We need a remote-controlled tracked snow blower, battery-electric, for caretakers and site crews who clear paths, yards and ramps and would rather stand aside than walk behind a machine. We're a specialist maker and sell through dealers, about 120 a year. Dealers do the repairs, so wear parts should be ordinary stock where possible and a damaged working end should come off without stripping the machine. It sits in the middle of the market: cost matters, but not ahead of lasting several winters.

It should clear a strip at least 600 mm wide through 150 mm of fresh snow in one pass, and put most of that snow 1.5 m or more to the side. The operator must be able to aim left or right from the remote. Top speed at least 2.5 km/h; it may go slower in a full cut. It has to climb and stand on 20 degree ramps, and lift its working edge 100 mm to get over kerbs. People will drive it into kerbs, so allow for a steady 1,500 N push on that edge. Plan on 3.4 kW of motors in all and a 51.2 V battery, which is what our dealers' chargers suit, with 25 minutes at full load.

It must pass a 950 mm gate, fit a 1.7 m trailer bed and park under a 600 mm shelf. Keep it below 220 kg for the loading ramps. It works in wet snow, slush and salt down to -15 °C. If the radio signal or the power goes, everything that moves must stop by itself within two seconds and the machine must stay put on the slope.

## Design

**What the brief turns into**

- Climbing 20° at the 220 kg limit: 220 × 9.81 × sin 20° = 740 N, or 370 N a track.
- Kerb: 1,500 N rearward at the working edge, at ground level.
- Full cut: 0.68 m × 0.15 m at 0.42 m/s in snow of 100 kg/m³ is 4.3 kg/s.
- 120 a year favours laser-cut, folded and welded steel. Castings are worth their patterns only for the sprocket and idler.

**Getting the drive up out of the slush**

1. *Triangular tracks with a high sprocket.* The track is a stock 150 × 72 × 35 rubber loop. Its nine-tooth sprocket sits 390 mm up. A sprocket at ground level would have its axis at about 124 mm. The reducer's motor flange reaches 108 mm below that axis, so it would clear the ground by about 16 mm. Turned over, the reducer would still clear only about 50 mm.

2. *Worm reducers.* In line, two motors with brakes are 2 × 223 = 446 mm long before any gearing, and the hull is 444 mm wide inside. A size 63 worm reducer turns each motor lengthwise. A 3 N m motor × 40, less worm losses, gives about 80 N m. At the 103 mm pitch radius the ramp needs 370 × 0.103 = 38 N m. Speed is 80 rpm × 9 × 72 mm = 3.1 km/h.

3. *The shaft finds its own bearing.* A 25 mm C45 shaft runs from the reducer through a flange bearing to the sprocket, with about 65 mm of overhang. A 2,000 N track load bends it to 2,000 × 65 / 1,534 = 85 MPa. The reducer places the shaft, so the bearing is bolted last, through 19 mm holes for M14 bolts. Fixed holes would make the two fight.

4. *Rigid undercarriage.* Three acetal rollers a side straddle the guide lugs. The idler runs between the lugs in a sliding fork, and an M16 screw gives 60 mm of travel. At 3 km/h I leave out suspension; the price is a hard ride over edges.

**Throwing snow from a low head**

5. *One stage.* A separate impeller about 150 mm deep would take the length to some 1,630 mm and hang more weight ahead of the tracks. For 150 mm of snow, a 220 mm auger with two paddles in the middle does both jobs. At 1,210 rpm the tips run at π × 0.22 × 1,210 / 60 = 13.9 m/s. Giving 4.3 kg/s that speed takes 415 W, against about 1,230 W at the auger. The rest is left for cutting and friction, still to be measured.

6. *Motor up behind the auger, with a chain.* In line with the auger, the motor would make the machine 375 + 253 + 392 = 1,020 mm wide. On a shelf behind the housing it drives through 35:13 teeth: 450 rpm becomes 1,210, and 27 N m becomes about 9.7. The chain runs at 35 × 12.7 mm × 450 / 60 = 3.3 m/s within reach of a hand, so it has a guard. A cover alone would leave 32 mm open behind the large sprocket, between its rim and the gear head; a 3 mm plate round the motor's nose narrows that to 7 mm, or 13 on one side with the motor slid; a finger's reach through it must be checked. The cover comes off with three screws and makes the machine 9 mm wider. A 6 mm gap along the side plate drains it.

7. *A weak bolt ahead of the gears.* An M4 class 4.6 bolt through the 20 mm stub shears at 8.78 mm² × 240 MPa × 20 mm = 42 N m. That is twice the drive's 21 N m peak. At the gear head it is 42 × 35/13 = 113 N m, against 180 allowed in a jam.

8. *Motor for direction, hand for distance.* The chute turns 200° on an acetal ring. A 2 N m gear motor at 4:1 gives about 7 N m. A 60 N snow jet 50 mm off the axis asks for 3. The hood is clamped by hand over 20°, which saves a motor in the wettest place.

**A head that lifts, floats and takes kerbs**

9. *High pivots, low actuator.* Two arms turn on 16 mm pins 396 mm up. A self-locking actuator pushes 258 mm below them. The kerb asks 1,500 × 396/258 = 2,300 N. The head, about 45 kg and 0.38 m ahead of the pins, adds 650 N. The actuator holds 4,000 N. Fully raised, its lever is 242 mm, and the head with 10 kg of packed snow needs just under 1 kN of its 1,500 N.

10. *Slotted lugs.* The rod's pin sits in 30 mm slots. Drawn in, it lets the head rest on the ground by its own weight. A fixed pin would press the scraper down and jack up the machine.

**Power that fails to a standstill**

11. *Battery and motors.* 2 × 1,000 + 1,300 + 60 + 8 W is 3.4 kW. The 51.2 V, 40 Ah pack feeds 76 A at rated load, so 40/76 h = 32 minutes.

12. *Stopping.* All three large motors have spring brakes, held off by current. Two timers on the control board watch the receiver's pulses and the computer; 0.1 s after either ends, they open the contactor and cut the current that holds the brakes off. Lift and chute run on 24 V, which the contactor doesn't switch, and a computer that hung could leave the lift running for up to 14 s. So the timers also cut the supply to both motors' bridges.

13. *Keeping water out.* A bulkhead separates the arm windows from the electrics. Foam under cover and hatch is squeezed from 3 to 2 mm against spacers, and duckbill valves drain the bay. The motor's 13 and 9 mm cables pass glands and arch over to the head, with bends of 42 and 34 mm radius.

**Bought parts**

Tracks, motors, reducers, bearings, 08B chain, actuator, battery, controllers, switches, glands and fasteners.

**Making**

- Frame, hull, head and chute: S235 sheet and tube, laser cut, folded, welded, then painted. Corners need bend radii and room for the tools.
- Cover, hatch and the chain guard's cover: 2 mm aluminium, light enough to lift off.
- Sprocket and idler: ductile iron with 2° draft, bored after casting.
- Shafts, axles, rollers and slide ring: turned from bar.
- Scraper: 450 HB wear steel.
- Auger: hubs reamed in line after welding, then the rotor is balanced.

**Assembly and service**

1. Weld and coat the frame; fit rollers, tension screws and forks.
2. Fit electronics and reducers in the hull, lower it between the uprights, bolt the floor and shim the side stays.
3. Fit motors, shafts, bearings and sprockets; lay on the tracks and tension them.
4. Fit battery, actuator and harness; close cover and hatch.
5. Build the head. The auger slides into slanted slots in the side plates. The chain guard's plate goes on before the motor's sprocket, its cover after the chain.
6. Pin the head on and connect its plugs.

To remove the head, a dealer draws two pivot pins and one actuator pin, undoes three plugs and cuts the two ties that hold the chute's lead to an arm.

**Check against the brief**

- Strip of 600 mm: met, 676 mm between side plates. The tracks span 784 mm, so their outer edges run on uncleared snow. The chain guard ploughs through it too; the drag is to be tested.
- Depth of 150 mm: the mouth opens to about 207 mm; clearing rate to be tested.
- Throw of 1.5 m: to be tested. The hood is short: raised, it turns about two thirds of the snow by my estimate, and most of that should land beyond 1.8 m. If that is less than half of all, the hood must be longer.
- Aim from the remote: met, 200°.
- Speed: met, 3.1 km/h against 2.5.
- Ramp of 20°: climbing torque met; the brakes' hold and the grip on snow to be tested.
- Edge lift of 100 mm: met, 120 mm at the scraper and about 115 under the side plates, but the full stroke takes 85/6 = 14 s. Climbing a 100 mm kerb isn't shown: its top is above the front rollers' axis, at 85 mm. Unless the treads prove able to pull the machine up, the track's front must be higher.
- Kerb push: the actuator holds it, though a floating head first takes up about 13 mm of play in its slots; arms, bulkhead and a one-corner hit are to be tested. There is no trip edge, so a blow at full speed is not cushioned. It carries ½ × 196 × 0.86² = 72 J, which at 1,500 N takes 48 mm of give; a sprung scraper or a buffer must be added.
- Power and voltage: met, 3.4 kW and 51.2 V.
- 25 minutes: 32 by calculation; to be tested at -15 °C.
- Size: met, 1,480 × 830 × 525 mm with the head down, for a 1.7 m bed, a 950 mm gate and a 600 mm shelf.
- Mass: met on estimate. The design mass is 196 kg against 220, from a tally by assembly. Weigh the first machine.
- Stop in two seconds: to be tested; I expect about one for the auger. The lift and chute aren't fed through the contactor and rely on the control board's two timers, which cut the supply to both motors' bridges. Before release, that is to be tested with the computer halted while lift and chute are moving.
- Several winters of slush and salt, down to -15 °C: to be tested.
- Repairs: the head comes off as described. Tracks, chain and bearings are stock; scraper, rollers, track sprockets, idlers and slide ring are our own parts, and stock ones are still to be sought.
- Cost: not costed; parts and labour must be priced before release.

Two more weak spots: snow that comes through the auger's slot in the side plate may pack in the chain guard, which is to be tested, and the hatch has 14 screws, so the battery is charged in place rather than swapped.

design.py (build123d, millimetres) builds the pieces and their assembly, and ends with product, the parts list, where each made piece names the folder of its shop programs. Part 1 of 4:

FILE: design.py
"""Remote-controlled tracked electric snow blower. x points forward from the drive sprockets, y to the left, z up."""
import math

from build123d import *


SIDES = (-1, 1)  # right, left; the left side repeats the right
UP = (Align.CENTER, Align.CENTER, Align.MIN)
DOWN = (Align.CENTER, Align.CENTER, Align.MAX)
CLEAR = {3: 3.4, 4: 4.5, 6: 6.6, 8: 9, 10: 11, 16: 17}  # clearance holes
PITCH = {3: 0.5, 4: 0.7, 6: 1, 8: 1.25, 10: 1.5, 14: 2, 16: 2}  # coarse threads
LEAD_IN = 0.5

# Tracks
TRACK_Y, TRACK_W, TRACK_LINKS = 317, 150, 35
TRACK_T, CARCASS_T, CORD_DEPTH = 30, 15, 9
PATH_W, PATH_T = 104, 6  # the raised path that the rollers run on
TREAD_FOOT, TREAD_TOP, TREAD_KNEE, TREAD_SKEW, TREAD_SHOULDER = 44, 16, 42, 26, (18, 6)
GUIDE_Y, GUIDE_H = 20, 24
WINDOW_L, WINDOW_W = 50, 20
FIRST_CORE = 61  # degrees round the sprocket from straight ahead

# Drive sprocket and shaft
DRIVE_X, DRIVE_Z = 4, 390
SPROCKET_TEETH, SPROCKET_SEAT_R, SPROCKET_TIP_R, SPROCKET_ROOT_R, SPROCKET_GAP_R = 9, 94, 110, 92.75, 32
SPROCKET_T, SPROCKET_WEB, SPROCKET_RIM_R, SPROCKET_HUB_D, SPROCKET_HUB_L = 16, 8, 74, 62, 40
SPROCKET_HOLES, SPROCKET_HOLE_D, SPROCKET_HOLE_R = 6, 28, 52
DRAFT = 2
DRIVE_D, DRIVE_FIT, DRIVE_COLLAR_D, DRIVE_THREAD, DRIVE_THREAD_L = 25, 24.97, 31, 16, 32
RELIEF_D, RELIEF_L = 13, 4
KEY_W, KEY_H, KEY_DEPTH, KEY_TOP = 8, 7, 4, 15.8  # DIN 6885 on a 25 shaft
SPROCKET_KEY_L, SPROCKET_KEY_Z, REDUCER_KEY_L, KEY_RECESS = 28, -2, 70, 0.2
END_THREAD, END_THREAD_L, END_DRILL_L = 10, 20, 25  # tapped ends of shafts and axles

# Rollers and idlers; a shoulder and a spacer ring locate each of their sealed 6204-2RS bearings
BEARING_BORE, BEARING_D, BEARING_W, BEARING_RING_D = 20, 47, 14, 28.6
IDLER_SEAT_D, ROLLER_SEAT_D, WHEEL_BORE, AXLE_D, AXLE_SHOULDER_D = 46.98, 46.92, 42, 20.01, 26
SPACER_D, SPACER_BORE, SPACER_L = 27, 20.2, 5
ROLLER_D, ROLLER_W, ROLLER_FLANGE, ROLLER_HUB_D, ROLLER_DISH_D, ROLLER_DISH = 110, 80, 12, 58, 92, 3
ROLLER_X, ROLLER_STEP, ROLLERS = -492, 372, 3
ROLLER_XS = [ROLLER_X + k * ROLLER_STEP for k in range(ROLLERS)]
ROLLER_Z = TRACK_T + ROLLER_D / 2
IDLER_X, IDLER_Z, IDLER_D, IDLER_RIM_W, IDLER_RIM_R, IDLER_WEB, IDLER_HUB_D, IDLER_HUB_L = -664, 250, 124, 24, 51, 10, 62, 48

# Undercarriage
BEAM_W, BEAM_T, BEAM_R, BEAM_TOP, BEAM_BOTTOM = 90, 3, 4, 161, 58
BEAM_REAR, BEAM_HEEL, BEAM_FRONT, BEAM_TOE, BEAM_NOSE_R = -580, -518, 236, 296, 26
BEAM_Y = TRACK_Y - BEAM_W / 2  # inner face
BEAM_NOTCH_L, BEAM_NOTCH_W = 36, 62  # lets the guide lugs of a slack track pass the beam's nose
UPRIGHT_X, UPRIGHT_W, UPRIGHT_T, UPRIGHT_BOTTOM, UPRIGHT_TOP, UPRIGHT_HOLE = -2, 116, 4, 70, 456, 40
FLOAT_HOLE = 19  # the drive bearing finds its place on the shaft before its bolts are tightened
SPANNER_GAP_Z, SPANNER_GAP_Y = 310, 20  # the upright's rear flange is cut back to let a spanner at the bearing
BEAM_RIB_H = 40
STAY_X, STAY_ZS, STAY_D = -30, (174, 231), 20  # the bolts that tie the upright to the hull
FLANGE_GAP, SHIM_T, SHIM_L, SHIM_W, SHIM_NOSE = 5, 3, 50, 28, 12  # the hull goes in clear of the uprights, and shims fill the gap at the bolts
TUBE, TUBE_WALL, TUBE_R = 40, 2, 4
CROSS_XS, FLOOR_BOLT_Y, SLEEVE_D, SLEEVE_HOLE = (-430, -190, 205), 178, 14, 14.2

# Tensioner
POST_T, POST_W, POST_REAR_X, POST_FRONT_X, BRIDGE_TOP = 6, 88, -512, -348, 298
POST_H = BRIDGE_TOP - POST_T - BEAM_TOP
GUSSET_L, GUSSET_H, GUSSET_Y = 34, 58, 18
FORK_W, FORK_H, FORK_T, FORK_R, FORK_L, FORK_TAIL, FORK_PLAY = 70, 36, 6, 12, 224, 26, 0.6
TENSION_THREAD, TENSION_L, TENSION_TRAVEL = 16, 150, (-15, 45)  # back to take up stretch, forward to free the track

# Hull
HULL_Y, SIDE_T, SIDE_R, LIP_W = 225, 3, 3, 28
FLOOR_Z, FLOOR_T, COVER_T, THIN_R = 102, 2, 2, 2
HULL_TOP, CREST_FRONT_X, CREST_REAR_X, SLOPE_ANGLE, DECK_ANGLE = 520, 70, -98, 60, 16
NOSE_TOP, TAIL_X, TAIL_KNEE_Z, FLOOR_REAR_X = 185, -730, 268, -570
SLOPE_L = (HULL_TOP - NOSE_TOP) / math.sin(math.radians(SLOPE_ANGLE))
DECK_L = (CREST_REAR_X - TAIL_X) / math.cos(math.radians(DECK_ANGLE))
NOSE_X = CREST_FRONT_X + SLOPE_L * math.cos(math.radians(SLOPE_ANGLE))
TAIL_TOP = HULL_TOP - DECK_L * math.sin(math.radians(DECK_ANGLE))
INSIDE_Y, INSIDE_Z = HULL_Y - SIDE_T, FLOOR_Z + FLOOR_T
SLOPE = Location((CREST_FRONT_X, 0, HULL_TOP), (0, SLOPE_ANGLE, 0))  # x runs down the front slope
ROOF = Location((CREST_REAR_X, 0, HULL_TOP))
DECK = Location((CREST_REAR_X, 0, HULL_TOP), (0, -DECK_ANGLE, 0))  # x runs up the rear deck
COVER_SCREW_Y, SLOPE_SCREWS = 207, (45, 205, 365)
DECK_SCREW_FROM, DECK_SCREW_STEP, DECK_SCREWS = -45, 142, 5
TAIL_LIP, TAIL_SCREW_X, TAIL_SCREW_Y = 30, 17, 60  # the lip along the top of the rear panel
COVER_SCREWS = [SLOPE * Pos(x, 0, 0) for x in SLOPE_SCREWS] + [DECK * Pos(DECK_SCREW_FROM - k * DECK_SCREW_STEP, 0, 0) for k in range(DECK_SCREWS)]
TAIL_PLACES = [DECK * Pos(TAIL_SCREW_X - DECK_L, s * TAIL_SCREW_Y, 0) for s in SIDES]
COVER_PLACES = [screw * Pos(0, s * COVER_SCREW_Y, 0) for screw in COVER_SCREWS for s in SIDES] + TAIL_PLACES
ARM_WINDOW_FROM, ARM_WINDOW_TO, ARM_WINDOW_W = 106, 256, 52
TRIM_L, TRIM_DEEP, TRIM_T = 44, 6, 1  # keeps the cables off the windows' upper edges
HATCH_W, HATCH_L, HATCH_LIP = 280, 495, 52
FOAM_T, FOAM_FITTED, FOAM_SPACER_D = 3, 2, 10  # closed-cell EPDM sponge under cover and hatch; a spacer at each screw limits its squeeze
OPENING_W, OPENING_L, OPENING_X = 232, 440, -245
HATCH_STEP, HATCH_SCREW_Y = 115, 128  # five screws along each side and two more across each end
HATCH_SCREWS = [DECK * Pos(OPENING_X + k * HATCH_STEP, s * y, 0) for y, ks in ((HATCH_SCREW_Y, range(-2, 3)), (HATCH_SCREW_Y / 3, (-2, 2))) for k in ks for s in SIDES]
CLINCH_D, BLIND_NUT_THREAD = 8.7, 7.8
DISCONNECT = DECK * Pos(-435, -170, 0)
PANEL_Z, KEY_SWITCH_Y, SOCKET_Y, AERIAL_Y = 303, -90, 0, 120  # rear panel
PANEL_THREAD, SOCKET_THREAD, AERIAL_THREAD, PANEL_PLAY = 22, 20, 8, 0.3
PANEL_SEAL_W, PANEL_SEAL_T, PANEL_SEAL_FITTED = 3, 1, 0.8  # rubber washers under the panel parts
BULKHEAD_X, BULKHEAD_T, BULKHEAD_TOP, BULKHEAD_EDGE = 96, 2, 470, 460.5  # its front face
BULKHEAD_RIB_Z, BULKHEAD_RIB_W = 394, 15  # behind the lift's pivots
BULKHEAD_NECK, SEAL_T, SEAL_H, SEAL_TOP = HULL_Y - LIP_W - 0.5, 3, 14, 476.5
TAPE_W, TAPE_SHORT = 20, 6  # between the cover and the lips of sides and rear panel
LIP_DROP = COVER_T + FOAM_FITTED
GLAND_THREAD, GLAND_Z, GLAND_YS = 16, 220, {"signal": -152, "lift": 70, "chute": 140}
POWER_GLAND_THREAD, POWER_GLAND_Y = 25, -112
NOSE_NOTCH_W, NOSE_NOTCH_Z, COVER_NOTCH = 46, 113, 20  # the lift actuator swings in these, also when the ground pushes the raised head further up
DRAIN_D, DRAIN_X, DRAIN_Y = 10, 240, 120
VALVE_XS, VALVE_Y = (-548, -140), 150  # drain valves in the floor of the electrics bay
VALVES = [(x, s * VALVE_Y) for x in VALVE_XS for s in SIDES]

# Travel drives: size 63 worm reducers and brushless motors with brakes
REDUCER_RATIO, REDUCER_CENTRES, REDUCER_W, REDUCER_HUB_L, REDUCER_SPIGOT, REDUCER_PCD, REDUCER_INPUT = 40, 63, 103, 112, 80, 95, 95
REDUCER_Y = INSIDE_Y - REDUCER_W / 2
REDUCER_BOLTS = [(REDUCER_PCD / 2 * math.cos(math.radians(a)), REDUCER_PCD / 2 * math.sin(math.radians(a))) for a in range(45, 360, 90)]
MOTOR_FLANGE, MOTOR_FLANGE_T, MOTOR_BOLT_STEP, MOTOR_SPIGOT, MOTOR_D, MOTOR_L, MOTOR_SHAFT, BRAKE_L = 90, 10, 70, 60, 80, 175, 14, 38
MOTOR_BOLTS = [(a * MOTOR_BOLT_STEP / 2, b * MOTOR_BOLT_STEP / 2) for a in SIDES for b in SIDES]

# Oval flange bearings: length, width, bolt spacing, bolt hole, flange, housing height, bore, ring's length, ring's start, ring's outside
UCFL205 = (130, 68, 99, 16, 14, 27, 25, 34.1, 1.7, 33.7)
UCFL204 = (113, 60, 90, 12, 12, 25.5, 20, 31, 2.3, 28.2)
DRIVE_BEARING_Y = BEAM_Y - UPRIGHT_T
SHAFT_INNER = REDUCER_Y - REDUCER_HUB_L / 2 - TRACK_Y  # along the drive shaft, from the sprocket's middle
SHAFT_COLLAR = DRIVE_BEARING_Y - UCFL205[8] - TRACK_Y
SHAFT_SEAT_END = SPROCKET_HUB_L / 2 - RELIEF_L

# Battery and electrics
BATTERY_X, BATTERY_L, BATTERY_W, BATTERY_H, TERMINAL_X, TERMINAL_Y, TERMINAL_H = -335, 400, 180, 200, 165, 55, 8
HANDLE_X, HANDLE_L, HANDLE_H, HANDLE_T, HANDLE_W = 94, 130, 46, 10, 20
TRAY_T, TRAY_H, TRAY_PLAY, TRAY_RIM = 2, 28, 2, 30
STRAP_W, STRAP_H, STRAP_L, PAD_W, PAD_T, PAD_SQUEEZE, ROD_Y, ROD_L = 44, 16, 230, 34, 3, 0.5, 105, 240
BATTERY_Z = INSIDE_Z + TRAY_T
STRAP_Z = BATTERY_Z + BATTERY_H + PAD_T
PLATE_X, PLATE_L, PLATE_W, PLATE_T, FOOT_T = -17, 210, 390, 6, 5
PLATE_BOLTS = [(a * (PLATE_L / 2 - 12), b * (PLATE_W / 2 - 10)) for a in SIDES for b in SIDES]
UNITS = {  # place on the plate, size of the foot and height, size of the case, screws, terminals
    "Track controller": ((-48, 80), (96, 190, 48), (96, 162), [(a * 38, b * 88) for a in SIDES for b in SIDES],
                         {"plus": (-25, -65), "minus": (25, -65), "right motor": (0, -35), "right Hall": (-30, -20), "left motor": (25, 20), "left Hall": (-30, 45), "signal": (0, 65)}),
    "Auger controller": ((56, -90), (86, 170, 48), (86, 142), [(a * 33, b * 78) for a in SIDES for b in SIDES],
                         {"plus": (-25, 30), "minus": (-25, 58), "motor": (-25, -22), "Hall": (-25, -62), "signal": (25, 58)}),
    "Converter": ((56, 34), (86, 60, 32), (60, 60), [(a * 37, 0) for a in SIDES], {"plus": (-20, -18), "minus": (0, -18), "24 V": (-10, 12)}),
    "Contactor": ((-48, -85), (56, 84, 60), (56, 56), [(0, b * 35) for b in SIDES], {"in": (-14, -10), "out": (14, -10), "coil": (0, 16)}),
    "Charge diode": ((-45, -158), (64, 30, 18), (38, 30), [(a * 26, 0) for a in SIDES], {"in": (-10, -7), "out": (10, 7)}),
}
POST_D, POST_L, SINGLE_LEADS = 10, 10, ("plus", "minus", "in", "out")  # these have posts, all others keyed sockets
PHASE_SOCKET, SIGNAL_SOCKET, SOCKET_KEY = (30, 14), (16, 10), (4, 2)
BOARD_X, BOARD_Z, BOARD_L, BOARD_W, BOARD_T, BOARD_HOLE = -420, 290, 90, 120, 1.6, 3.2  # upright on the left wall, in reach from the hatch
STANDOFF_L, STANDOFF_D = 12, 4.2
BOARD_PLUGS = {"supply": (-14, -53), "auger": (12, -53), "lift": (38, -16), "chute": (38, 18), "receiver": (23, 53), "charger": (-22, 53),
               "tracks": (-38, 43), "left brake": (-38, 28), "right brake": (-38, 12), "auger brake": (-38, -4), "contactor": (-38, -20)}
BOARD_HOLES = [(a * (BOARD_L / 2 - 5), b * (BOARD_W / 2 - 5)) for a in SIDES for b in SIDES]
PLATE_TAPS = [(x + a, y + b) for (x, y), _, _, screws, _ in UNITS.values() for a, b in screws]

# Head: its own x and z are measured from the auger's axis
AUGER_X, AUGER_Z, HEAD_TILT = 575, 121, 4
HEAD = Location((AUGER_X, 0, AUGER_Z), (0, -HEAD_TILT, 0))
HEAD_Y, CHEEK_T = 338, 4  # inner face and thickness of the side plates
CHEEK_TOP, CHEEK_BOTTOM, CHEEK_BROW, CHEEK_NAPE, CHEEK_NAPE_R = 122, -113, 83, -113, 35
CHEEK_NOSE, CHEEK_BACK, CHEEK_HEEL, CHEEK_TOE, CHEEK_JAWS = (149, 11), (-167, -46), -80, 74, (-71, -102)
SLOT_W, SLOT_ANGLE = 39, 41
SHELL_R, SHELL_T, SHELL_CORNER_R, SHELL_BROW, SHELL_LIP, LIP_ANGLE, SHELL_SILL = 115, 3, 30, 80, 43, 59, 27
SHELL_OUT, SHELL_KNEE = SHELL_R + SHELL_T, SHELL_R - SHELL_CORNER_R  # and where its back begins to turn into its top
SILL = Rot(0, SLOT_ANGLE, 0) * Pos(0, 0, -SHELL_R)  # the flat at the shell's lower edge
SCRAPER_T, SCRAPER_W, SCRAPER_EDGE, SCRAPER_BOLT_X, SCRAPER_SLOT, SCRAPER_BOLT_STEP, SCRAPER_BOLTS = 4, 47, 39, 15, 12, 150, 5
SCRAPER_YS = [(k - (SCRAPER_BOLTS - 1) / 2) * SCRAPER_BOLT_STEP for k in range(SCRAPER_BOLTS)]
THROAT_W, THROAT_BOTTOM, THROAT_FRONT = 100, 60, -16
THROAT = Location((-SHELL_R, 0, THROAT_BOTTOM), (0, HEAD_TILT, 0))  # the foot of its back wall, from which it rises plumb
THROAT_CHEEK, THROAT_L, THROAT_EAR = (48, 45), 93, 6
GUIDE_CUTS = (4, 35)  # what the throat's guides cut off its corners, below and above

# Lift
PIVOT, KNEE, ARM_FOOT_Z = (-392, 303), (-305, 170), 28
ARM_Y, ARM_GAP, ARM_T, ARM_W, ARM_HEAD_R, ARM_KNEE_R, WEB_T, WEB_INSET, WEB_START = 170, 31, 5, 40, 24, 30, 3, 2, 38
PIVOT_AT = (HEAD * Pos(PIVOT[0], 0, PIVOT[1])).position
PIN_D, PIN_L, PIN_HOLE, BUSH_D, BUSH_L, BOSS_D, BOSS_L = 16, 60, 16.25, 18, 12, 34, 27
LUG_T, LUG_R, LUG_FOOT = 6, 22.5, (330, 410)
BULKHEAD_RIB_ZS = (BULKHEAD_RIB_Z, LUG_FOOT[0])  # the second rib backs the lower ends of the pivot lugs
EYE_OUT, EYE_R, EYE_GAP, EYE_PIN_D, EYE_PIN_L, EYE_HOLE, EYE_HEAD_Z, EYE_HULL_Z = 30, 13, 21, 10, 45, 10.2, 27, 138
HEAD_EYE_X, FLOAT, FLOAT_SLOT_W = -134, 30, 10.3  # the rod pushes at the front end of a slot; drawn right in, it leaves the head to ride on the ground
RIB_END, RIB_BELLY, RIB_WRAP = 12, 20, 38  # lugs and arms run out in ribs: their depths, and degrees round the shell
TIE_W, TIE_T, LEAD_D, TIE_AT = 4.8, 1.3, 6, (70, 75)  # the chute motor's lead is tied to the left arm
ACTUATOR_CLOSED, ACTUATOR_STROKE, ACTUATOR_ROD, ACTUATOR_TUBE, ACTUATOR_OFFSET = 300, 85, 20, 33, 38
ARM_HALF, EYE_HALF = ARM_GAP / 2 + ARM_T, EYE_GAP / 2 + LUG_T
REAR_EYE = Vector(BULKHEAD_X + EYE_OUT, 0, EYE_HULL_Z)
FRONT_EYE = (HEAD * Pos(HEAD_EYE_X, 0, EYE_HEAD_Z)).position
ROD_OUT = (FRONT_EYE - REAR_EYE).length - ACTUATOR_CLOSED

# Auger
AUGER_D, AUGER_TUBE_D, AUGER_TUBE_WALL, AUGER_TUBE_L, PADDLE_ANGLE = 220, 60, 3, 648, 12
FLIGHT_T, FLIGHT_PITCH, FLIGHT_SWEEP, FLIGHT_BORE, FLIGHT_START, FLIGHTS = 3, 86, 179.7, 60.1, 47.5, 6
PADDLE_W, PADDLE_T = 92, 4
PLUG_D, PLUG_L, PLUG_FLANGE, PLUG_BORE, SHEAR_Y, SHEAR_THREAD, SHEAR_D = 53.6, 52, 4, 20, 314, 4, 4.1
AUGER_SHAFT_D, AUGER_SHAFT_FIT, STUB_FROM, DRIVE_STUB_L, IDLE_STUB_L = 20, 19.97, 270, 134, 109
SMALL_KEY_W, SMALL_KEY_L, SMALL_KEY_DEPTH, SMALL_KEY_TOP = 6, 20, 3.5, 12.8  # DIN 6885 on a 20 shaft

# Auger drive: 08B-1 chain
CHAIN_Y, CHAIN_PITCH, CHAIN_LINKS, CHAIN_ROLLER, CHAIN_PLATE_H, CHAIN_INSIDE, CHAIN_PLATE_T = -381, 12.7, 68, 8.51, 11.8, 7.75, 1.6
LARGE_TEETH, SMALL_TEETH, TOOTH_W, LARGE_HUB, SMALL_HUB = 35, 13, 7.2, (64, 24), (37, 28)
CHAIN_CENTRES, CHAIN_ANGLE = 275.8, 132.5
GUARD_R, GUARD_T, GUARD_GAP, GUARD_H = (66, 90), 2, 6, 90  # the chain guard's radii round the two sprockets, its sheet, the gap that drains it and its height over the side plate
GUARD_PAD_D, GUARD_PAD_H, GUARD_PLATE_T, GUARD_PLATE_X, GUARD_NOSE_D, GUARD_POST_D = 16, 12, 3, 40, 84, 14  # the hole for the motor's nose lets the motor slide
GUARD_PADS, GUARD_POSTS = [(72, -42), (72, 42), (130, 0)], [(90, 0), (165, -30), (165, 30)]  # from the auger's axis, along the line to the motor and across it
AUGER_KEY_Y = CHAIN_Y - 10
AUGER_MOTOR_X, AUGER_MOTOR_Z = CHAIN_CENTRES * math.cos(math.radians(CHAIN_ANGLE)), CHAIN_CENTRES * math.sin(math.radians(CHAIN_ANGLE))
BARREL_D, BARREL_FIN, BARREL_FINS, BARREL_FROM, BARREL_TO = 132, 6, 18, -100, -230  # along the motor, from the chain
GEAR_HEAD = ((70, -15), (112, -30), (128, -50), (116, -58), (132, -90))  # its steps: diameter, start
POWER_D, SIGNAL_D, PAIR_STEP, BUNDLE_TIE_W = 13, 9, 8, 3.6  # the motor's two cables, the one that far beside and below the other, and the ties round them
BEND = 3.2  # a cable's bends, in diameters
ARCH_Y, ARCH_FOOT, ARCH_TOP = -172, (106, 414), (306, 484)  # the power cable's way out of its window
ARCH_TIE_X, ARCH_TIE_ANGLE = 180, -25  # a tie sits by the window, and one at the start, in the course and at the end of the bend at the top
CAP_END, TIE_D, TIE_R = -268, 6, 61
ENTRY_ANGLES, ENTRY_R, ENTRY_Z, ELBOW_R = (120, 140), 84, -101, 12  # the motor's two angled sockets
POWER_PLUG, SIGNAL_PLUG, CHUTE_PLUG, PLUG_THREAD_L = (22, 28, 46), (16, 22, 42), (8, 12, 32), 8  # thread, ring, length
MOTOR_FOOT_L, MOTOR_FOOT_W, MOTOR_FOOT_T = 100, 96, 14
SHELF_Y, SHELF_W, SHELF_L, SHELF_T, SHELF_DEEP, SHELF_SHALLOW, SHELF_SLOT = -250, 106, 138, 4, 70, 26, 21
SHELF_BOLTS = [(a * 38, b * 26) for a in SIDES for b in SIDES]

# Chute
CHUTE_X, CHUTE_TURN, CHUTE_RANGE = 45, -90, 200  # its axis stands this far ahead of the throat's back wall
BASE_T, BASE_R, BASE_HOLE, LOBE_R = 6, 70, 102, 12
SLIDE_D, SLIDE_T, SLIDE_SPIGOT, SLIDE_BORE, SLIDE_MOUTH, SLIDE_NECK, SLIDE_PLAY = 124, 4, 95.4, 91, 97, 14, 0.6  # the mouth takes in all of the throat
MODULE, RING_TEETH, PINION_TEETH, SHIFT, BACKLASH, RING_T, PINION_ANGLE = 3, 48, 12, 0.3, 0.3, 6, 45
GEAR_CENTRES = MODULE * (RING_TEETH + PINION_TEETH) / 2
PINION_AT = (GEAR_CENTRES * math.cos(math.radians(PINION_ANGLE)), GEAR_CENTRES * math.sin(math.radians(PINION_ANGLE)))
PINION_T, PINION_HUB_D, PINION_L, PINION_BORE, PINION_SCREW_Z = 8, 16, 16.5, 6, 12
COLLAR_D, COLLAR_WALL, COLLAR_H = 100, 2, 28
RETAINER_R, RETAINER_STEM, RETAINER_D, RETAINER_GAP, RETAINER_H, RETAINER_ANGLES = 81, 12, 28, 10.6, 13.6, (-70, 70, 180)
STOP_W, STOP_T, STOP_Z, STOP_REACH, STOP_SLEEVE_H = 16, 4, 15, 88, 10  # a tab on the chute's back meets sleeves on the first two retainers
CHUTE_T, CHUTE_W, CHUTE_FRONT, CHUTE_BOTTOM, CHUTE_TOP = 2, COLLAR_D + 4, 34, 13, 134  # heights from the ring gear's underside
CHUTE_FOLD, CHUTE_BACK_W = -34, 60  # where its sides turn in toward its back
DEFLECTOR_FRONT, DEFLECTOR_ANGLE, DEFLECTOR_L, DEFLECTOR_DEEP, DEFLECTOR_CHIN = (48, 191), 19, 132, (73, 68), (38, 128)
DEFLECTOR_PIVOT, DEFLECTOR_ARC, DEFLECTOR_SWING = (-14, 125), 20, (-20, 0)  # up to throw far, down to drop the snow close by
BRACKET_T, BRACKET_W, BRACKET_H, BRACKET_LEG_X, BRACKET_FOOT_X, BRACKET_SCREW = 3, 42, 26, 34, 60, (50, 10)
BASE_FRONT = PINION_AT[0] + BRACKET_W / 2  # the edge with which the level base rests on the shell
THROAT_H = (SHELL_OUT - THROAT_BOTTOM + (CHUTE_X + BASE_FRONT) * math.sin(math.radians(HEAD_TILT))) / math.cos(math.radians(HEAD_TILT))
ENCODER_SOCKET = (40, 6)  # degrees round the motor and height on its cap
GEARBOX_D, GEARBOX_L, GEARBOX_OFFSET, GEARBOX_BOSS, GEARBOX_SHAFT_L, SHAFT_FLAT, CAN_D, CAN_L, ENCODER_L = 37, 24, 7, 12, 21, 2.5, 31, 18, 14
GEARBOX_SCREWS = [(GEARBOX_OFFSET + 15.5 * math.cos(math.radians(a)), 15.5 * math.sin(math.radians(a))) for a in (0, 120, 240)]

# Fasteners: across flats, head's height, flange's diameter, flange's edge; nuts: across flats, height
FLANGE_HEAD = {6: (10, 6.6, 14.2, 1.1), 8: (13, 8.1, 18, 1.2), 10: (15, 9.2, 22.3, 1.5)}
HEX_HEAD = {4: (7, 2.8), 10: (16, 6.4), 14: (21, 8.8), 16: (24, 10)}
NUT = {4: (7, 3.2), 6: (10, 5.2), 8: (13, 6.8), 10: (16, 8.4), 14: (21, 12.8), 16: (24, 14.8)}
ROUND_HEAD = {3: (5.6, 2.4), 4: (8, 3.1), 6: (10.5, 3.3)}
FLANGE_NUT = {6: (10, 6, 14.2, 1.1), 8: (13, 8, 17.9, 1.2), 10: (15, 10, 21.8, 1.5)}
LOCK_NUT_H = {4: 5, 6: 7, 8: 9.2, 10: 11.4, 14: 17, 16: 19.6}
THIN_NUT_H, WELD_NUT_H, SPACER_6 = 8, 13, 6.4  # the last is the bore of an M6 spacer
WASHER_16, WASHER_14, WASHER_8, HUB_WASHER, END_WASHER, PIN_WASHER, EYE_WASHER = (17, 30, 3), (15, 28, 2.5), (8.4, 16, 1.6), (17, 40, 6), (10.5, 40, 1.5), (16.2, 24, 3), (10.2, 18, 2.5)  # bore, outside, thickness


# ---------------------------------------------------------------- sketches that several pieces use

def polar(radius, degrees):
    return Vector(radius * math.cos(math.radians(degrees)), radius * math.sin(math.radians(degrees)))


def beside(points, distance):
    """The line through points, moved to its left."""
    points = [Vector(p) for p in points]
    lefts = [(b - a).normalized().rotate(Axis.Z, 90) for a, b in zip(points, points[1:])]
    return [p + (a + b) * (distance / (1 + a.dot(b))) for p, a, b in zip(points, lefts[:1] + lefts, lefts + lefts[-1:])]


def folded(points, thickness, *radii):
    """Section of a sheet that lies to the left of the line through points, with these inside radii at its corners."""
    faces = [beside(points, 0), beside(points, thickness)]
    with BuildSketch() as section:
        with BuildLine():
            for inner, line in enumerate(faces):
                last = line[0]
                for k, (a, corner, b) in enumerate(zip(line, line[1:], line[2:])):
                    before, after = (corner - a).normalized(), (b - corner).normalized()
                    left = before.cross(after).Z > 0
                    reach = (radii[k % len(radii)] + thickness * (left != bool(inner))) * math.tan(math.radians(before.get_angle(after) / 2))
                    Line(last, corner - before * reach)
                    last = corner + after * reach
                    TangentArc(corner - before * reach, last, tangent=before)
                Line(last, line[-1])
            Line(faces[0][0], faces[1][0])
            Line(faces[0][-1], faces[1][-1])
        make_face()
    return section.sketch


def outline(*corners):
    """A polygon; a corner with a third number is rounded to that radius."""
    with BuildSketch() as shape:
        with BuildLine():
            Polyline(*[tuple(c)[:2] for c in corners], close=True)
        make_face()
        for x, y, *radius in corners:
            if radius and radius[0]:
                fillet(shape.vertices().sort_by_distance((x, y))[0], radius[0])
    return shape.sketch


def channel(width, height, thickness, radius):
    """Section of a U that stands on y = 0, by its outside sizes."""
    return folded([(-width / 2, height), (-width / 2, 0), (width / 2, 0), (width / 2, height)], thickness, radius)


def half_section(*corners):
    """Radii and heights of a turned piece, ready to revolve about z."""
    return Plane.XZ * outline(*corners)


def both_ends(*corners):
    """The same for a piece that is alike at both ends, from the corners of its upper half."""
    return half_section(*corners, *[(c[0], -c[1], *c[2:]) for c in corners[::-1]])


def gear(teeth, shift):
    """Involute teeth of 20 degrees; one points along +x."""
    pitch_r, angle = MODULE * teeth / 2, math.radians(20)
    base, root, tip = pitch_r * math.cos(angle), pitch_r + MODULE * (shift - 1.25), pitch_r + MODULE * (shift + 1)
    involute = lambda a: math.tan(a) - a
    half = lambda r: math.degrees((MODULE * (math.pi / 2 + 2 * shift * math.tan(angle)) - BACKLASH) / (2 * pitch_r) + involute(angle) - involute(math.acos(min(base / r, 1))))
    foot = max(base, root + MODULE / 4)
    toe = half(foot) + math.degrees(MODULE / 10 / root)
    with BuildSketch() as tooth:
        with BuildLine():
            for s in SIDES:
                Polyline((0, 0), polar(root, s * toe), polar(foot, s * half(foot)))
                ThreePointArc(*[polar(r, s * half(r)) for r in (foot, (foot + tip) / 2, tip)])
            ThreePointArc(polar(tip, -half(tip)), (tip, 0), polar(tip, half(tip)))
        make_face()
        Circle(root - MODULE, mode=Mode.SUBTRACT)
    with BuildSketch() as wheel:
        Circle(root)
        with PolarLocations(0, teeth):
            add(tooth.sketch)
    return wheel.sketch


# ---------------------------------------------------------------- tracks and wheels

TRACK_WHEELS = [(Vector(DRIVE_X, DRIVE_Z), SPROCKET_SEAT_R), (Vector(ROLLER_XS[-1], ROLLER_Z), ROLLER_D / 2), (Vector(ROLLER_X, ROLLER_Z), ROLLER_D / 2), (Vector(IDLER_X, IDLER_Z), IDLER_D / 2)]


def track_runs():
    """For each wheel: centre, radius, the angle at which the track meets it, how far it wraps, and the length of the straight run after it."""
    pairs = list(zip(TRACK_WHEELS, TRACK_WHEELS[1:] + TRACK_WHEELS[:1]))
    leaves = [math.degrees(math.atan2((b - a).Y, (b - a).X) + math.acos((r - q) / (b - a).length)) % 360 for (a, r), (b, q) in pairs]
    return [(a, r, leaves[k - 1], (leaves[k - 1] - leaves[k]) % 360, math.sqrt((b - a).length ** 2 - (r - q) ** 2)) for k, ((a, r), (b, q)) in enumerate(pairs)]


def track_loop(depth):
    """All that lies inside the track's inner face and this far beyond it."""
    arcs = [[centre + polar(r + depth, meets - wrap * part) for part in (0, 0.5, 1)] for centre, r, meets, wrap, _ in track_runs()]
    with BuildSketch() as loop:
        with BuildLine():
            for before, arc in zip(arcs[-1:] + arcs, arcs):
                Line(before[2], arc[0])
                ThreePointArc(*arc)
        make_face()
    return Plane.XZ * loop.sketch


def track_places(phase):
    """One place a link on the track's inner face, x along it and z outward."""
    runs = track_runs()
    length = sum(math.radians(wrap) * (r + CORD_DEPTH) + straight for _, r, _, wrap, straight in runs)
    first = math.radians(runs[0][2] - FIRST_CORE) * (SPROCKET_SEAT_R + CORD_DEPTH)
    places = []
    for k in range(TRACK_LINKS):
        left = (first + (k + phase) * length / TRACK_LINKS) % length
        for centre, r, meets, wrap, straight in runs:
            turn = min(math.degrees(left / (r + CORD_DEPTH)), wrap)
            left -= math.radians(turn) * (r + CORD_DEPTH)
            if left <= straight:
                at = centre + polar(r, meets - turn) + polar(left, meets - turn - 90)
                places.append(Location((at.X, 0, at.Y), (0, 90 - meets + turn, 0)))
                break
            left -= straight
    return places


def make_track():
    with BuildPart() as tread:
        for y, way in ((-TRACK_W / 2, Vector(0, TRACK_W / 2 - TREAD_KNEE, 0)), (-TREAD_KNEE, Vector(TREAD_SKEW, TREAD_KNEE - WINDOW_W / 4, 0))):
            section = outline((-TREAD_FOOT / 2, CORD_DEPTH), (TREAD_FOOT / 2, CORD_DEPTH), (TREAD_TOP / 2, TRACK_T), (-TREAD_TOP / 2, TRACK_T))
            extrude(Plane.XZ.offset(-y) * section, amount=way.length, dir=way.normalized())
        extrude(Plane.YZ * outline((-TRACK_W / 2, TRACK_T), (-TRACK_W / 2, TRACK_T - TREAD_SHOULDER[1]), (TREAD_SHOULDER[0] - TRACK_W / 2, TRACK_T)), amount=TREAD_FOOT, both=True, mode=Mode.SUBTRACT)
    with BuildPart() as guides:
        for s in SIDES:
            for z, length, width in ((3, 28, 14), (-GUIDE_H, 16, 10)):
                with BuildSketch(Plane.XY.offset(z)):
                    with Locations((0, s * GUIDE_Y)):
                        Rectangle(length, width)
            loft()
    with BuildPart() as track:
        extrude(track_loop(CARCASS_T), amount=TRACK_W / 2, both=True)
        add([place * tread.part for place in track_places(0)] + [place * tread.part.mirror(Plane.XZ) for place in track_places(0.5)])
        extrude(track_loop(TRACK_T), amount=TRACK_W, both=True, mode=Mode.INTERSECT)
        extrude(track_loop(PATH_T), amount=TRACK_W, both=True, mode=Mode.SUBTRACT)
        extrude(track_loop(PATH_T) - track_loop(0), amount=PATH_W / 2, both=True)
        with Locations(*track_places(0.5)):
            Box(WINDOW_L, WINDOW_W, 2 * (CARCASS_T + 4), mode=Mode.SUBTRACT)  # for the sprocket's teeth
        add([place * guide for place in track_places(0) for guide in guides.solids()])
    return track.part


def sprocket_casting(stock=0):
    """The drive sprocket before boring, with this much stock on the hub's faces; a gap between teeth lies on +x."""
    lean = math.tan(math.radians(DRAFT))
    with BuildPart() as casting:
        with BuildSketch() as teeth:
            Circle(SPROCKET_TIP_R)
            with PolarLocations(SPROCKET_ROOT_R + SPROCKET_GAP_R, SPROCKET_TEETH):
                Circle(SPROCKET_GAP_R, mode=Mode.SUBTRACT)
            fillet(teeth.vertices(), 12)
            with PolarLocations(SPROCKET_HOLE_R, SPROCKET_HOLES):
                Circle(SPROCKET_HOLE_D / 2, mode=Mode.SUBTRACT)
        extrude(amount=SPROCKET_T / 2)
        draft(casting.faces().filter_by(GeomType.CYLINDER), Plane.XY, DRAFT)
        revolve(half_section((SPROCKET_HUB_D / 2, SPROCKET_WEB / 2, 3), (SPROCKET_RIM_R - 2, SPROCKET_WEB / 2, 3), (SPROCKET_RIM_R + 2, SPROCKET_T / 2 + 4), (SPROCKET_HUB_D / 2 - 8 * lean, SPROCKET_T / 2 + 4)), Axis.Z, mode=Mode.SUBTRACT)
        top = SPROCKET_HUB_L / 2 + stock
        revolve(half_section((0, SPROCKET_WEB / 2), (SPROCKET_HUB_D / 2, SPROCKET_WEB / 2), (SPROCKET_HUB_D / 2 - (top - SPROCKET_WEB / 2) * lean, top), (0, top)), Axis.Z)
        mirror(about=Plane.XY)
    return casting.part


def make_drive_sprocket():
    with BuildPart() as sprocket:
        add(sprocket_casting())
        r, z = DRIVE_D / 2, SPROCKET_HUB_L / 2
        revolve(both_ends((0, z), (r + LEAD_IN, z), (r, z - LEAD_IN)), Axis.Z, mode=Mode.SUBTRACT)
        Box(KEY_TOP, KEY_W, SPROCKET_HUB_L, align=(Align.MIN, Align.CENTER, Align.CENTER), mode=Mode.SUBTRACT)
    return sprocket.part


def tapped_end(z, way):
    """The tapped hole in a shaft's end at z, which runs in along way."""
    r, core = END_THREAD / 2, (END_THREAD - PITCH[END_THREAD]) / 2
    return half_section(*[(x, z + way * deep) for x, deep in ((0, 0), (r + 1, 0), (r, 1), (r, END_THREAD_L), (core, END_THREAD_L), (core, END_DRILL_L), (0, END_DRILL_L + 0.36 * core))])


def make_drive_shaft():
    r, collar, thread, seat, tip = DRIVE_FIT / 2, DRIVE_COLLAR_D / 2, DRIVE_THREAD / 2, -SPROCKET_HUB_L / 2, SHAFT_SEAT_END + DRIVE_THREAD_L
    with BuildPart() as shaft:
        revolve(half_section((0, SHAFT_INNER), (r - 1, SHAFT_INNER), (r, SHAFT_INNER + 1), (r, SHAFT_COLLAR), (collar, SHAFT_COLLAR), (collar, seat), (r, seat), (r, SHAFT_SEAT_END - 1), (r - 1, SHAFT_SEAT_END),
                             (RELIEF_D / 2, SHAFT_SEAT_END), (RELIEF_D / 2, SHAFT_SEAT_END + RELIEF_L), (thread, SHAFT_SEAT_END + RELIEF_L), (thread, tip - 1.5), (thread - 1.5, tip), (0, tip)), Axis.Z)
        revolve(tapped_end(SHAFT_INNER, 1), Axis.Z, mode=Mode.SUBTRACT)
        with BuildSketch(Plane.YZ.offset(DRIVE_D / 2 - KEY_DEPTH)):
            with Locations((0, SPROCKET_KEY_Z)):
                SlotOverall(SPROCKET_KEY_L, KEY_W, rotation=90)
            with Locations((0, SHAFT_INNER)):  # open at the end, so that the key slides in after the shaft has passed its bearing
                SlotOverall(2 * (REDUCER_KEY_L + KEY_RECESS), KEY_W, rotation=90)
        extrude(amount=KEY_H, mode=Mode.SUBTRACT)
    return shaft.part


def bearing_seats(seat_d, face):
    """The bore of a wheel whose two bearings lie flush with faces this far from its middle."""
    seat = seat_d / 2
    return both_ends((0, face), (seat + LEAD_IN, face), (seat, face - LEAD_IN), (seat, face - BEARING_W), (WHEEL_BORE / 2, face - BEARING_W))


def make_road_roller():
    r, z = ROLLER_D / 2, ROLLER_W / 2
    with BuildPart() as roller:
        revolve(both_ends((0, z - ROLLER_DISH), (ROLLER_DISH_D / 2 - ROLLER_DISH, z - ROLLER_DISH), (ROLLER_DISH_D / 2, z), (r - 1, z), (r, z - 1), (r, z - ROLLER_FLANGE), (ROLLER_HUB_D / 2, z - ROLLER_FLANGE)), Axis.Z)
        revolve(bearing_seats(ROLLER_SEAT_D, z - ROLLER_DISH), Axis.Z, mode=Mode.SUBTRACT)
    return roller.part


def idler_casting(stock=0):
    """The idler before boring, with this much stock on its tread and on the hub's faces."""
    lean, hub, web, rim, top = math.tan(math.radians(DRAFT)), IDLER_HUB_D / 2, IDLER_WEB / 2, IDLER_RIM_W / 2, IDLER_HUB_L / 2 + stock
    with BuildPart() as casting:
        revolve(half_section((0, 0), (0, top), (hub - (top - web) * lean, top), (hub, web, 3), (IDLER_RIM_R - 2, web, 3), (IDLER_RIM_R, rim), (IDLER_D / 2 + stock, rim), (IDLER_D / 2 + stock + bool(stock) * rim * lean, 0)), Axis.Z)
        mirror(about=Plane.XY)
    return casting.part


def make_idler():
    with BuildPart() as idler:
        add(idler_casting())
        revolve(bearing_seats(IDLER_SEAT_D, IDLER_HUB_L / 2), Axis.Z, mode=Mode.SUBTRACT)
    return idler.part


ROLLER_AXLE_L, IDLER_AXLE_L = BEAM_W - 2 * BEAM_T, FORK_W - 2 * FORK_T


def axle(length):
    end, r = length / 2, AXLE_D / 2
    shoulder = end - SPACER_L - BEARING_W
    with BuildPart() as pin:
        revolve(both_ends((0, end), (r - 1, end), (r, end - 1), (r, shoulder), (AXLE_SHOULDER_D / 2, shoulder)), Axis.Z)
        for s in SIDES:
            revolve(tapped_end(s * end, -s), Axis.Z, mode=Mode.SUBTRACT)
    return pin.part


def make_roller_axle():
    return axle(ROLLER_AXLE_L)


def make_idler_axle():
    return axle(IDLER_AXLE_L)


def ring(bore, outside, height):
    with BuildPart() as sleeve:
        Cylinder(outside / 2, height, align=UP)
        Hole(bore / 2)
    return sleeve.part


def make_spacer_ring():
    return ring(SPACER_BORE, SPACER_D, SPACER_L)


# ---------------------------------------------------------------- undercarriage

def make_right_beam_half():  # the track beam is too deep to fold in one, so two halves are welded along its top
    straight = BEAM_TOP - BEAM_T - BEAM_R - 4
    with BuildPart() as half:
        extrude(Plane.YZ.offset(BEAM_REAR) * folded([(0, BEAM_TOP), (-BEAM_W / 2, BEAM_TOP), (-BEAM_W / 2, BEAM_BOTTOM)], BEAM_T, BEAM_R), amount=BEAM_TOE - BEAM_REAR, dir=(1, 0, 0))
        side = outline((BEAM_REAR, BEAM_TOP + 1), (BEAM_REAR, straight), (BEAM_HEEL, BEAM_BOTTOM, BEAM_NOSE_R), (BEAM_TOE, BEAM_BOTTOM, BEAM_NOSE_R), (BEAM_FRONT, straight), (BEAM_FRONT, BEAM_TOP + 1))
        extrude(Plane.XZ * side, amount=BEAM_W, both=True, mode=Mode.INTERSECT)
        with Locations(Plane.XZ):
            with Locations(*[(x, ROLLER_Z) for x in ROLLER_XS]):
                Hole(CLEAR[10] / 2)
        with BuildSketch(Plane.XY.offset(BEAM_TOP)):
            with Locations((BEAM_FRONT, 0)):
                RectangleRounded(2 * BEAM_NOTCH_L, BEAM_NOTCH_W, 6)
        extrude(amount=-BEAM_T, mode=Mode.SUBTRACT)
    return half.part


def make_left_beam_half():
    with BuildPart() as half:
        add(make_right_beam_half())
        mirror(about=Plane.XZ, mode=Mode.REPLACE)
    return half.part


def make_beam_rib():  # carries the tensioner's gussets across to the beam's walls
    half = [(ROLLER_AXLE_L / 2, -BEAM_RIB_H), (ROLLER_AXLE_L / 2, -BEAM_R), (ROLLER_AXLE_L / 2 - BEAM_R, 0)]
    with BuildPart() as rib:
        extrude(Plane.YZ * outline(*half, *[(-y, z) for y, z in half[::-1]]), amount=BEAM_T, dir=(1, 0, 0))
    return rib.part


def make_right_upright():
    with BuildPart() as upright:
        extrude(Pos(UPRIGHT_X, 0, UPRIGHT_BOTTOM) * channel(UPRIGHT_W, BEAM_Y - HULL_Y - FLANGE_GAP, UPRIGHT_T, BEAM_R), amount=UPRIGHT_TOP - UPRIGHT_BOTTOM, dir=(0, 0, 1))
        with BuildSketch(Plane.XZ):
            with Locations((DRIVE_X, DRIVE_Z)):
                Circle(UPRIGHT_HOLE / 2)
                with GridLocations(0, UCFL205[2], 1, 2):
                    Circle(FLOAT_HOLE / 2)
            with Locations(*[(STAY_X, z) for z in STAY_ZS]):
                Circle(CLEAR[10] / 2)
        extrude(amount=-UPRIGHT_T, mode=Mode.SUBTRACT)
        gap = outline((SPANNER_GAP_Y, SPANNER_GAP_Z, 10), (UPRIGHT_W, SPANNER_GAP_Z), (UPRIGHT_W, UPRIGHT_TOP), (SPANNER_GAP_Y, UPRIGHT_TOP))
        extrude(Plane.YZ.offset(UPRIGHT_X) * gap, amount=UPRIGHT_W, dir=(-1, 0, 0), mode=Mode.SUBTRACT)
    return upright.part


def make_left_upright():
    with BuildPart() as upright:
        add(make_right_upright())
        mirror(about=Plane.XZ, mode=Mode.REPLACE)
    return upright.part


STAY_L, STAY_BORE = DRIVE_BEARING_Y - HULL_Y - SHIM_T, 12


def make_stay_sleeve():
    return ring(STAY_BORE, STAY_D, STAY_L)


def square_tube(length, holes=()):
    with BuildPart() as tube:
        with BuildSketch(Plane.XZ):
            RectangleRounded(TUBE, TUBE, TUBE_R)
            RectangleRounded(TUBE - 2 * TUBE_WALL, TUBE - 2 * TUBE_WALL, TUBE_R - TUBE_WALL, mode=Mode.SUBTRACT)
        extrude(amount=length / 2, both=True)
        for y, d in holes:
            with Locations((0, y, 0)):
                Hole(d / 2)
    return tube.part


CROSS_L, VENT_D = 2 * BEAM_Y, 4


def make_cross_tube():
    return square_tube(CROSS_L, [(s * FLOOR_BOLT_Y, SLEEVE_HOLE) for s in SIDES])


def make_crush_sleeve():  # takes a floor bolt's clamping force through the cross tube
    return ring(CLEAR[8], SLEEVE_D, TUBE)


def post(window):
    with BuildPart() as plate:
        with BuildSketch(Plane.YZ):
            Rectangle(POST_W, POST_H, align=(Align.CENTER, Align.MIN))
            with Locations((0, IDLER_Z - BEAM_TOP)):
                if window:
                    Rectangle(FORK_W + 2 * FORK_PLAY, FORK_H + 2 * FORK_PLAY, mode=Mode.SUBTRACT)
                else:
                    Circle((TENSION_THREAD + FORK_PLAY) / 2, mode=Mode.SUBTRACT)
        extrude(amount=POST_T)
    return plate.part


def make_guide_post():
    return post(window=True)


def make_screw_post():
    return post(window=False)


def make_bridge_plate():
    with BuildPart() as plate:
        with BuildSketch():
            RectangleRounded(POST_FRONT_X + POST_T - POST_REAR_X, POST_W, 2, align=(Align.MIN, Align.CENTER))
        extrude(amount=POST_T)
    return plate.part


def make_gusset():
    with BuildPart() as gusset:
        extrude(Plane.XZ * outline((6, 0), (GUSSET_L, 0), (GUSSET_L, 6), (6, GUSSET_H), (0, GUSSET_H), (0, 6)), amount=POST_T / 2, both=True)
    return gusset.part


def make_fork_leg():
    with BuildPart() as leg:
        extrude(Plane.XZ * outline((-FORK_TAIL, -FORK_H / 2, FORK_R), (FORK_L, -FORK_H / 2), (FORK_L, FORK_H / 2), (-FORK_TAIL, FORK_H / 2, FORK_R)), amount=FORK_T / 2, both=True)
        with Locations(Plane.XZ):
            Hole(CLEAR[10] / 2)
    return leg.part


def make_fork_web():
    with BuildPart() as web:
        with BuildSketch(Plane.YZ):
            Rectangle(IDLER_AXLE_L, FORK_H)
            Circle(CLEAR[TENSION_THREAD] / 2, mode=Mode.SUBTRACT)
        extrude(amount=FORK_T)
    return web.part


# ---------------------------------------------------------------- hull

HULL_LINE = [(NOSE_X, NOSE_TOP), (CREST_FRONT_X, HULL_TOP), (CREST_REAR_X, HULL_TOP), (TAIL_X, TAIL_TOP)]
TAIL_CORNER = Vector(TAIL_X, TAIL_TOP - LIP_DROP / math.cos(math.radians(DECK_ANGLE)))
PAN_LINE = [TAIL_CORNER + polar(TAIL_LIP, DECK_ANGLE), TAIL_CORNER, (TAIL_X, TAIL_KNEE_Z), (FLOOR_REAR_X, FLOOR_Z), (NOSE_X, FLOOR_Z), (NOSE_X, NOSE_TOP - 4)]
REAR_PANEL = Location(Plane((TAIL_X, 0, PANEL_Z), (0, 1, 0), (-1, 0, 0)))

FLOOR_BOLTS = [(x, s * FLOOR_BOLT_Y) for x in CROSS_XS for s in SIDES]


def hull_wall():  # the slits at the ends of its lips are welded shut, which seals and stiffens the corners; that weld is left out
    drop = LIP_DROP + SIDE_T + SIDE_R
    edge = beside(HULL_LINE, drop)
    ear = TAIL_CORNER + polar(TAIL_LIP - SIDE_T, DECK_ANGLE)  # closes the end of the rear panel's lip
    with BuildPart() as side:
        extrude(Plane.XZ.offset(-INSIDE_Y) * outline(*edge[:3], ear + polar(drop - LIP_DROP, DECK_ANGLE - 90), ear, *PAN_LINE[1:5], (NOSE_X, edge[0].Y)), amount=SIDE_T, dir=(0, 1, 0))
        lip = folded([(HULL_Y, -drop - SIDE_T), (HULL_Y, -LIP_DROP), (HULL_Y - LIP_W, -LIP_DROP)], SIDE_T, SIDE_R)
        for face, start, end in ((SLOPE, 6.5, SLOPE_L - 8), (ROOF, 2, CREST_FRONT_X - CREST_REAR_X - 6.5), (DECK, TAIL_LIP - DECK_L, -2)):
            extrude(face * (Plane.YZ.offset(start) * lip), amount=end - start, dir=Plane(face).x_dir)
        with Locations(*[screw * Pos(0, COVER_SCREW_Y, -LIP_DROP) for screw in COVER_SCREWS]):
            Cylinder(CLINCH_D / 2, SIDE_T, align=DOWN, mode=Mode.SUBTRACT)
        with BuildSketch(Plane.XZ.offset(-HULL_Y)):
            with Locations((DRIVE_X, DRIVE_Z)):  # the face of a size 63 worm reducer
                Circle(REDUCER_SPIGOT / 2 + 0.2)
                with Locations(*REDUCER_BOLTS):
                    Circle(CLEAR[8] / 2)
            with Locations(*[(STAY_X, z) for z in STAY_ZS]):
                Circle(CLEAR[10] / 2)
        extrude(amount=SIDE_T, mode=Mode.SUBTRACT)
    return side.part


def make_left_hull_side():
    with BuildPart() as side:
        add(hull_wall())
        with BuildSketch(Plane.XZ.offset(-HULL_Y)):
            with Locations(*[(BOARD_X + x, BOARD_Z + z) for x, z in BOARD_HOLES]):
                Circle(STANDOFF_D / 2)
        extrude(amount=SIDE_T, mode=Mode.SUBTRACT)
    return side.part


def make_right_hull_side():
    with BuildPart() as side:
        add(hull_wall())
        mirror(about=Plane.XZ, mode=Mode.REPLACE)
    return side.part


def make_hull_pan():  # rear panel, tail, floor and nose
    with BuildPart() as pan:
        extrude(Plane.XZ * folded(PAN_LINE, FLOOR_T, THIN_R), amount=INSIDE_Y, both=True)
        with BuildSketch(Plane.XY.offset(FLOOR_Z)):
            with Locations(*FLOOR_BOLTS, *[(BATTERY_X, s * ROD_Y) for s in SIDES]):
                Circle(CLEAR[8] / 2)
            with Locations(*[(PLATE_X + x, y) for x, y in PLATE_BOLTS]):
                Circle(CLINCH_D / 2)
            with Locations(*VALVES, *[(DRAIN_X, s * DRAIN_Y) for s in SIDES]):
                Circle(DRAIN_D / 2)
        extrude(amount=FLOOR_T, mode=Mode.SUBTRACT)
        with Locations(*[place * Pos(0, 0, -LIP_DROP) for place in TAIL_PLACES]):
            Cylinder(CLINCH_D / 2, FLOOR_T, align=DOWN, mode=Mode.SUBTRACT)
        with BuildSketch(Plane(REAR_PANEL)):
            for y, thread in ((KEY_SWITCH_Y, PANEL_THREAD), (SOCKET_Y, SOCKET_THREAD), (AERIAL_Y, AERIAL_THREAD)):
                with Locations((y, 0)):
                    Circle((thread + PANEL_PLAY) / 2)
        extrude(amount=-FLOOR_T, mode=Mode.SUBTRACT)
        with BuildSketch(Plane.YZ.offset(NOSE_X)):
            with Locations((0, NOSE_NOTCH_Z)):
                RectangleRounded(NOSE_NOTCH_W, NOSE_TOP, 18, align=(Align.CENTER, Align.MIN))
        extrude(amount=-FLOOR_T, mode=Mode.SUBTRACT)
    return pan.part


def make_bulkhead():  # keeps snow from the lift's windows away from the electrics
    half = [(INSIDE_Y, INSIDE_Z), (INSIDE_Y, BULKHEAD_EDGE - 2 * SIDE_R), (INSIDE_Y - SIDE_R, BULKHEAD_EDGE), (BULKHEAD_NECK, BULKHEAD_EDGE), (BULKHEAD_NECK, BULKHEAD_TOP)]
    with BuildPart() as wall:
        extrude(Plane.YZ * outline(*half, *[(-y, z) for y, z in half[::-1]]), amount=BULKHEAD_T, dir=(-1, 0, 0))
        with Locations(Plane.YZ):
            with Locations(*[(y, GLAND_Z) for y in GLAND_YS.values()]):
                Hole((GLAND_THREAD + PANEL_PLAY) / 2)
            with Locations((POWER_GLAND_Y, GLAND_Z)):
                Hole((POWER_GLAND_THREAD + PANEL_PLAY) / 2)
    return wall.part


def make_bulkhead_rib():
    with BuildPart() as rib:
        Box(BULKHEAD_RIB_W, 2 * INSIDE_Y, LUG_T, align=(Align.MAX, Align.CENTER, Align.CENTER))
    return rib.part


def make_cover_seal():  # on the bulkhead, from tape to tape; its upper edge presses on the cover
    with BuildPart() as seal:
        Box(SEAL_T, 2 * COVER_SCREW_Y - TAPE_W, SEAL_H, align=(Align.MAX, Align.CENTER, Align.MAX))
    return seal.part


def make_cover():
    with BuildPart() as cover:
        extrude(Plane.XZ * folded(HULL_LINE, COVER_T, THIN_R), amount=HULL_Y, both=True)
        with BuildSketch(Plane(SLOPE)):
            with Locations(*[((ARM_WINDOW_FROM + ARM_WINDOW_TO) / 2, s * ARM_Y) for s in SIDES]):
                RectangleRounded(ARM_WINDOW_TO - ARM_WINDOW_FROM, ARM_WINDOW_W, 3)
            with Locations((SLOPE_L, 0)):
                RectangleRounded(2 * COVER_NOTCH, NOSE_NOTCH_W, 8)
        extrude(amount=-COVER_T, mode=Mode.SUBTRACT)
        with BuildSketch(Plane(DECK)):
            with Locations((OPENING_X, 0)):
                RectangleRounded(OPENING_L, OPENING_W, 10)
        extrude(amount=-COVER_T, mode=Mode.SUBTRACT)
        for places, d in ((COVER_PLACES, CLEAR[6]), (HATCH_SCREWS, CLINCH_D), ([DISCONNECT], PANEL_THREAD + PANEL_PLAY)):
            with Locations(*places):
                Cylinder(d / 2, COVER_T, align=DOWN, mode=Mode.SUBTRACT)
    return cover.part


HATCH_HOLES = [(DECK.inverse() * screw).position for screw in HATCH_SCREWS]


def make_hatch():
    with BuildPart() as hatch:
        extrude(Plane.XZ * folded([(-HATCH_L, 0), (0, 0), polar(HATCH_LIP, -DECK_ANGLE)], COVER_T, THIN_R), amount=HATCH_W / 2, both=True)
        fillet(hatch.edges().filter_by(lambda e: abs(e.length - COVER_T) < 0.01), 8)
        with Locations(*HATCH_HOLES):
            Hole(CLEAR[6] / 2)
    return hatch.part


def make_hatch_gasket():
    with BuildPart() as gasket:
        with BuildSketch():
            with Locations((OPENING_X, 0)):
                RectangleRounded(OPENING_L + 2 * TAPE_W, HATCH_W, 8)
                RectangleRounded(OPENING_L, OPENING_W, 10, mode=Mode.SUBTRACT)
            with Locations(*HATCH_HOLES):
                Circle(FOAM_SPACER_D / 2, mode=Mode.SUBTRACT)
        extrude(amount=FOAM_T)
    return gasket.part


def make_pivot_lug():
    foot, (low, high) = BULKHEAD_X - PIVOT_AT.X, [z - PIVOT_AT.Z for z in LUG_FOOT]
    tangent = lambda z, s: polar(LUG_R, math.degrees(math.atan2(z, foot) + s * math.acos(LUG_R / math.hypot(foot, z))))
    with BuildPart() as plate:
        with BuildSketch(Plane.XZ):
            with BuildLine():
                Polyline(tangent(high, -1), (foot, high), (foot, low), tangent(low, 1))
                ThreePointArc(tangent(low, 1), (LUG_R, 0), tangent(high, -1))
            make_face()
            Circle((BOSS_D + 0.3) / 2, mode=Mode.SUBTRACT)
        extrude(amount=LUG_T / 2, both=True)
    return plate.part


def make_pivot_boss():
    r, z = BUSH_D / 2, BOSS_L / 2
    with BuildPart() as boss:
        revolve(both_ends((r, z - LEAD_IN), (r + LEAD_IN, z), (BOSS_D / 2 - LEAD_IN, z), (BOSS_D / 2, z - LEAD_IN)), Axis.Z)
    return boss.part


def make_hull_lug():  # holds the actuator's rear eye; it stands on the floor and runs up the bulkhead
    floor, top, rib = INSIDE_Z - EYE_HULL_Z, BULKHEAD_RIB_Z + LUG_T - EYE_HULL_Z, RIB_END - EYE_OUT
    with BuildPart() as lug:
        extrude(Plane.XZ * outline((-EYE_OUT, floor), (EYE_R, floor), (EYE_R, EYE_R, EYE_R), (rib, 70, 30), (rib, top, 6), (-EYE_OUT, top)), amount=LUG_T / 2, both=True)
        with Locations(Plane.XZ):
            Hole(EYE_HOLE / 2)
    return lug.part


def make_battery_tray():
    length, width, bend = BATTERY_L + 2 * (TRAY_PLAY + TRAY_T), BATTERY_W + 2 * (TRAY_PLAY + TRAY_T), TRAY_T + THIN_R
    with BuildPart() as tray:
        Box(length - 2 * bend, width - 2 * bend, TRAY_T, align=UP)
        extrude(Plane.XZ * channel(length, TRAY_H, TRAY_T, THIN_R), amount=width / 2 - 3 * bend, both=True)
        extrude(Plane.YZ * channel(width, TRAY_H, TRAY_T, THIN_R), amount=length / 2 - 3 * bend, both=True)
        with BuildSketch():
            RectangleRounded(BATTERY_L - 2 * TRAY_RIM, BATTERY_W - 2 * TRAY_RIM, 10)
        extrude(amount=TRAY_T, mode=Mode.SUBTRACT)
    return tray.part


def make_battery_strap():
    with BuildPart() as strap:
        extrude(Plane.XZ * channel(STRAP_W, STRAP_H, TRAY_T, THIN_R), amount=STRAP_L / 2, both=True)
        with GridLocations(0, 2 * ROD_Y, 1, 2):
            Hole(CLEAR[8] / 2)
    return strap.part


def make_battery_pad():
    with BuildPart() as pad:
        with BuildSketch():
            RectangleRounded(PAD_W, BATTERY_W - 10, 4)
        extrude(amount=PAD_T)
    return pad.part


def make_electronics_plate():  # leads the controllers' heat into the floor
    with BuildPart() as plate:
        with BuildSketch():
            RectangleRounded(PLATE_L, PLATE_W, 8)
            with Locations(*PLATE_TAPS):
                Circle(4 / 2, mode=Mode.SUBTRACT)  # M4
            with Locations(*PLATE_BOLTS):
                Circle(CLEAR[6] / 2, mode=Mode.SUBTRACT)
        extrude(amount=PLATE_T)
    return plate.part


def make_control_board():
    with BuildPart() as board:
        with BuildSketch():
            Rectangle(BOARD_L, BOARD_W)
            with Locations(*BOARD_HOLES):
                Circle(BOARD_HOLE / 2, mode=Mode.SUBTRACT)
        extrude(amount=BOARD_T)
    return board.part
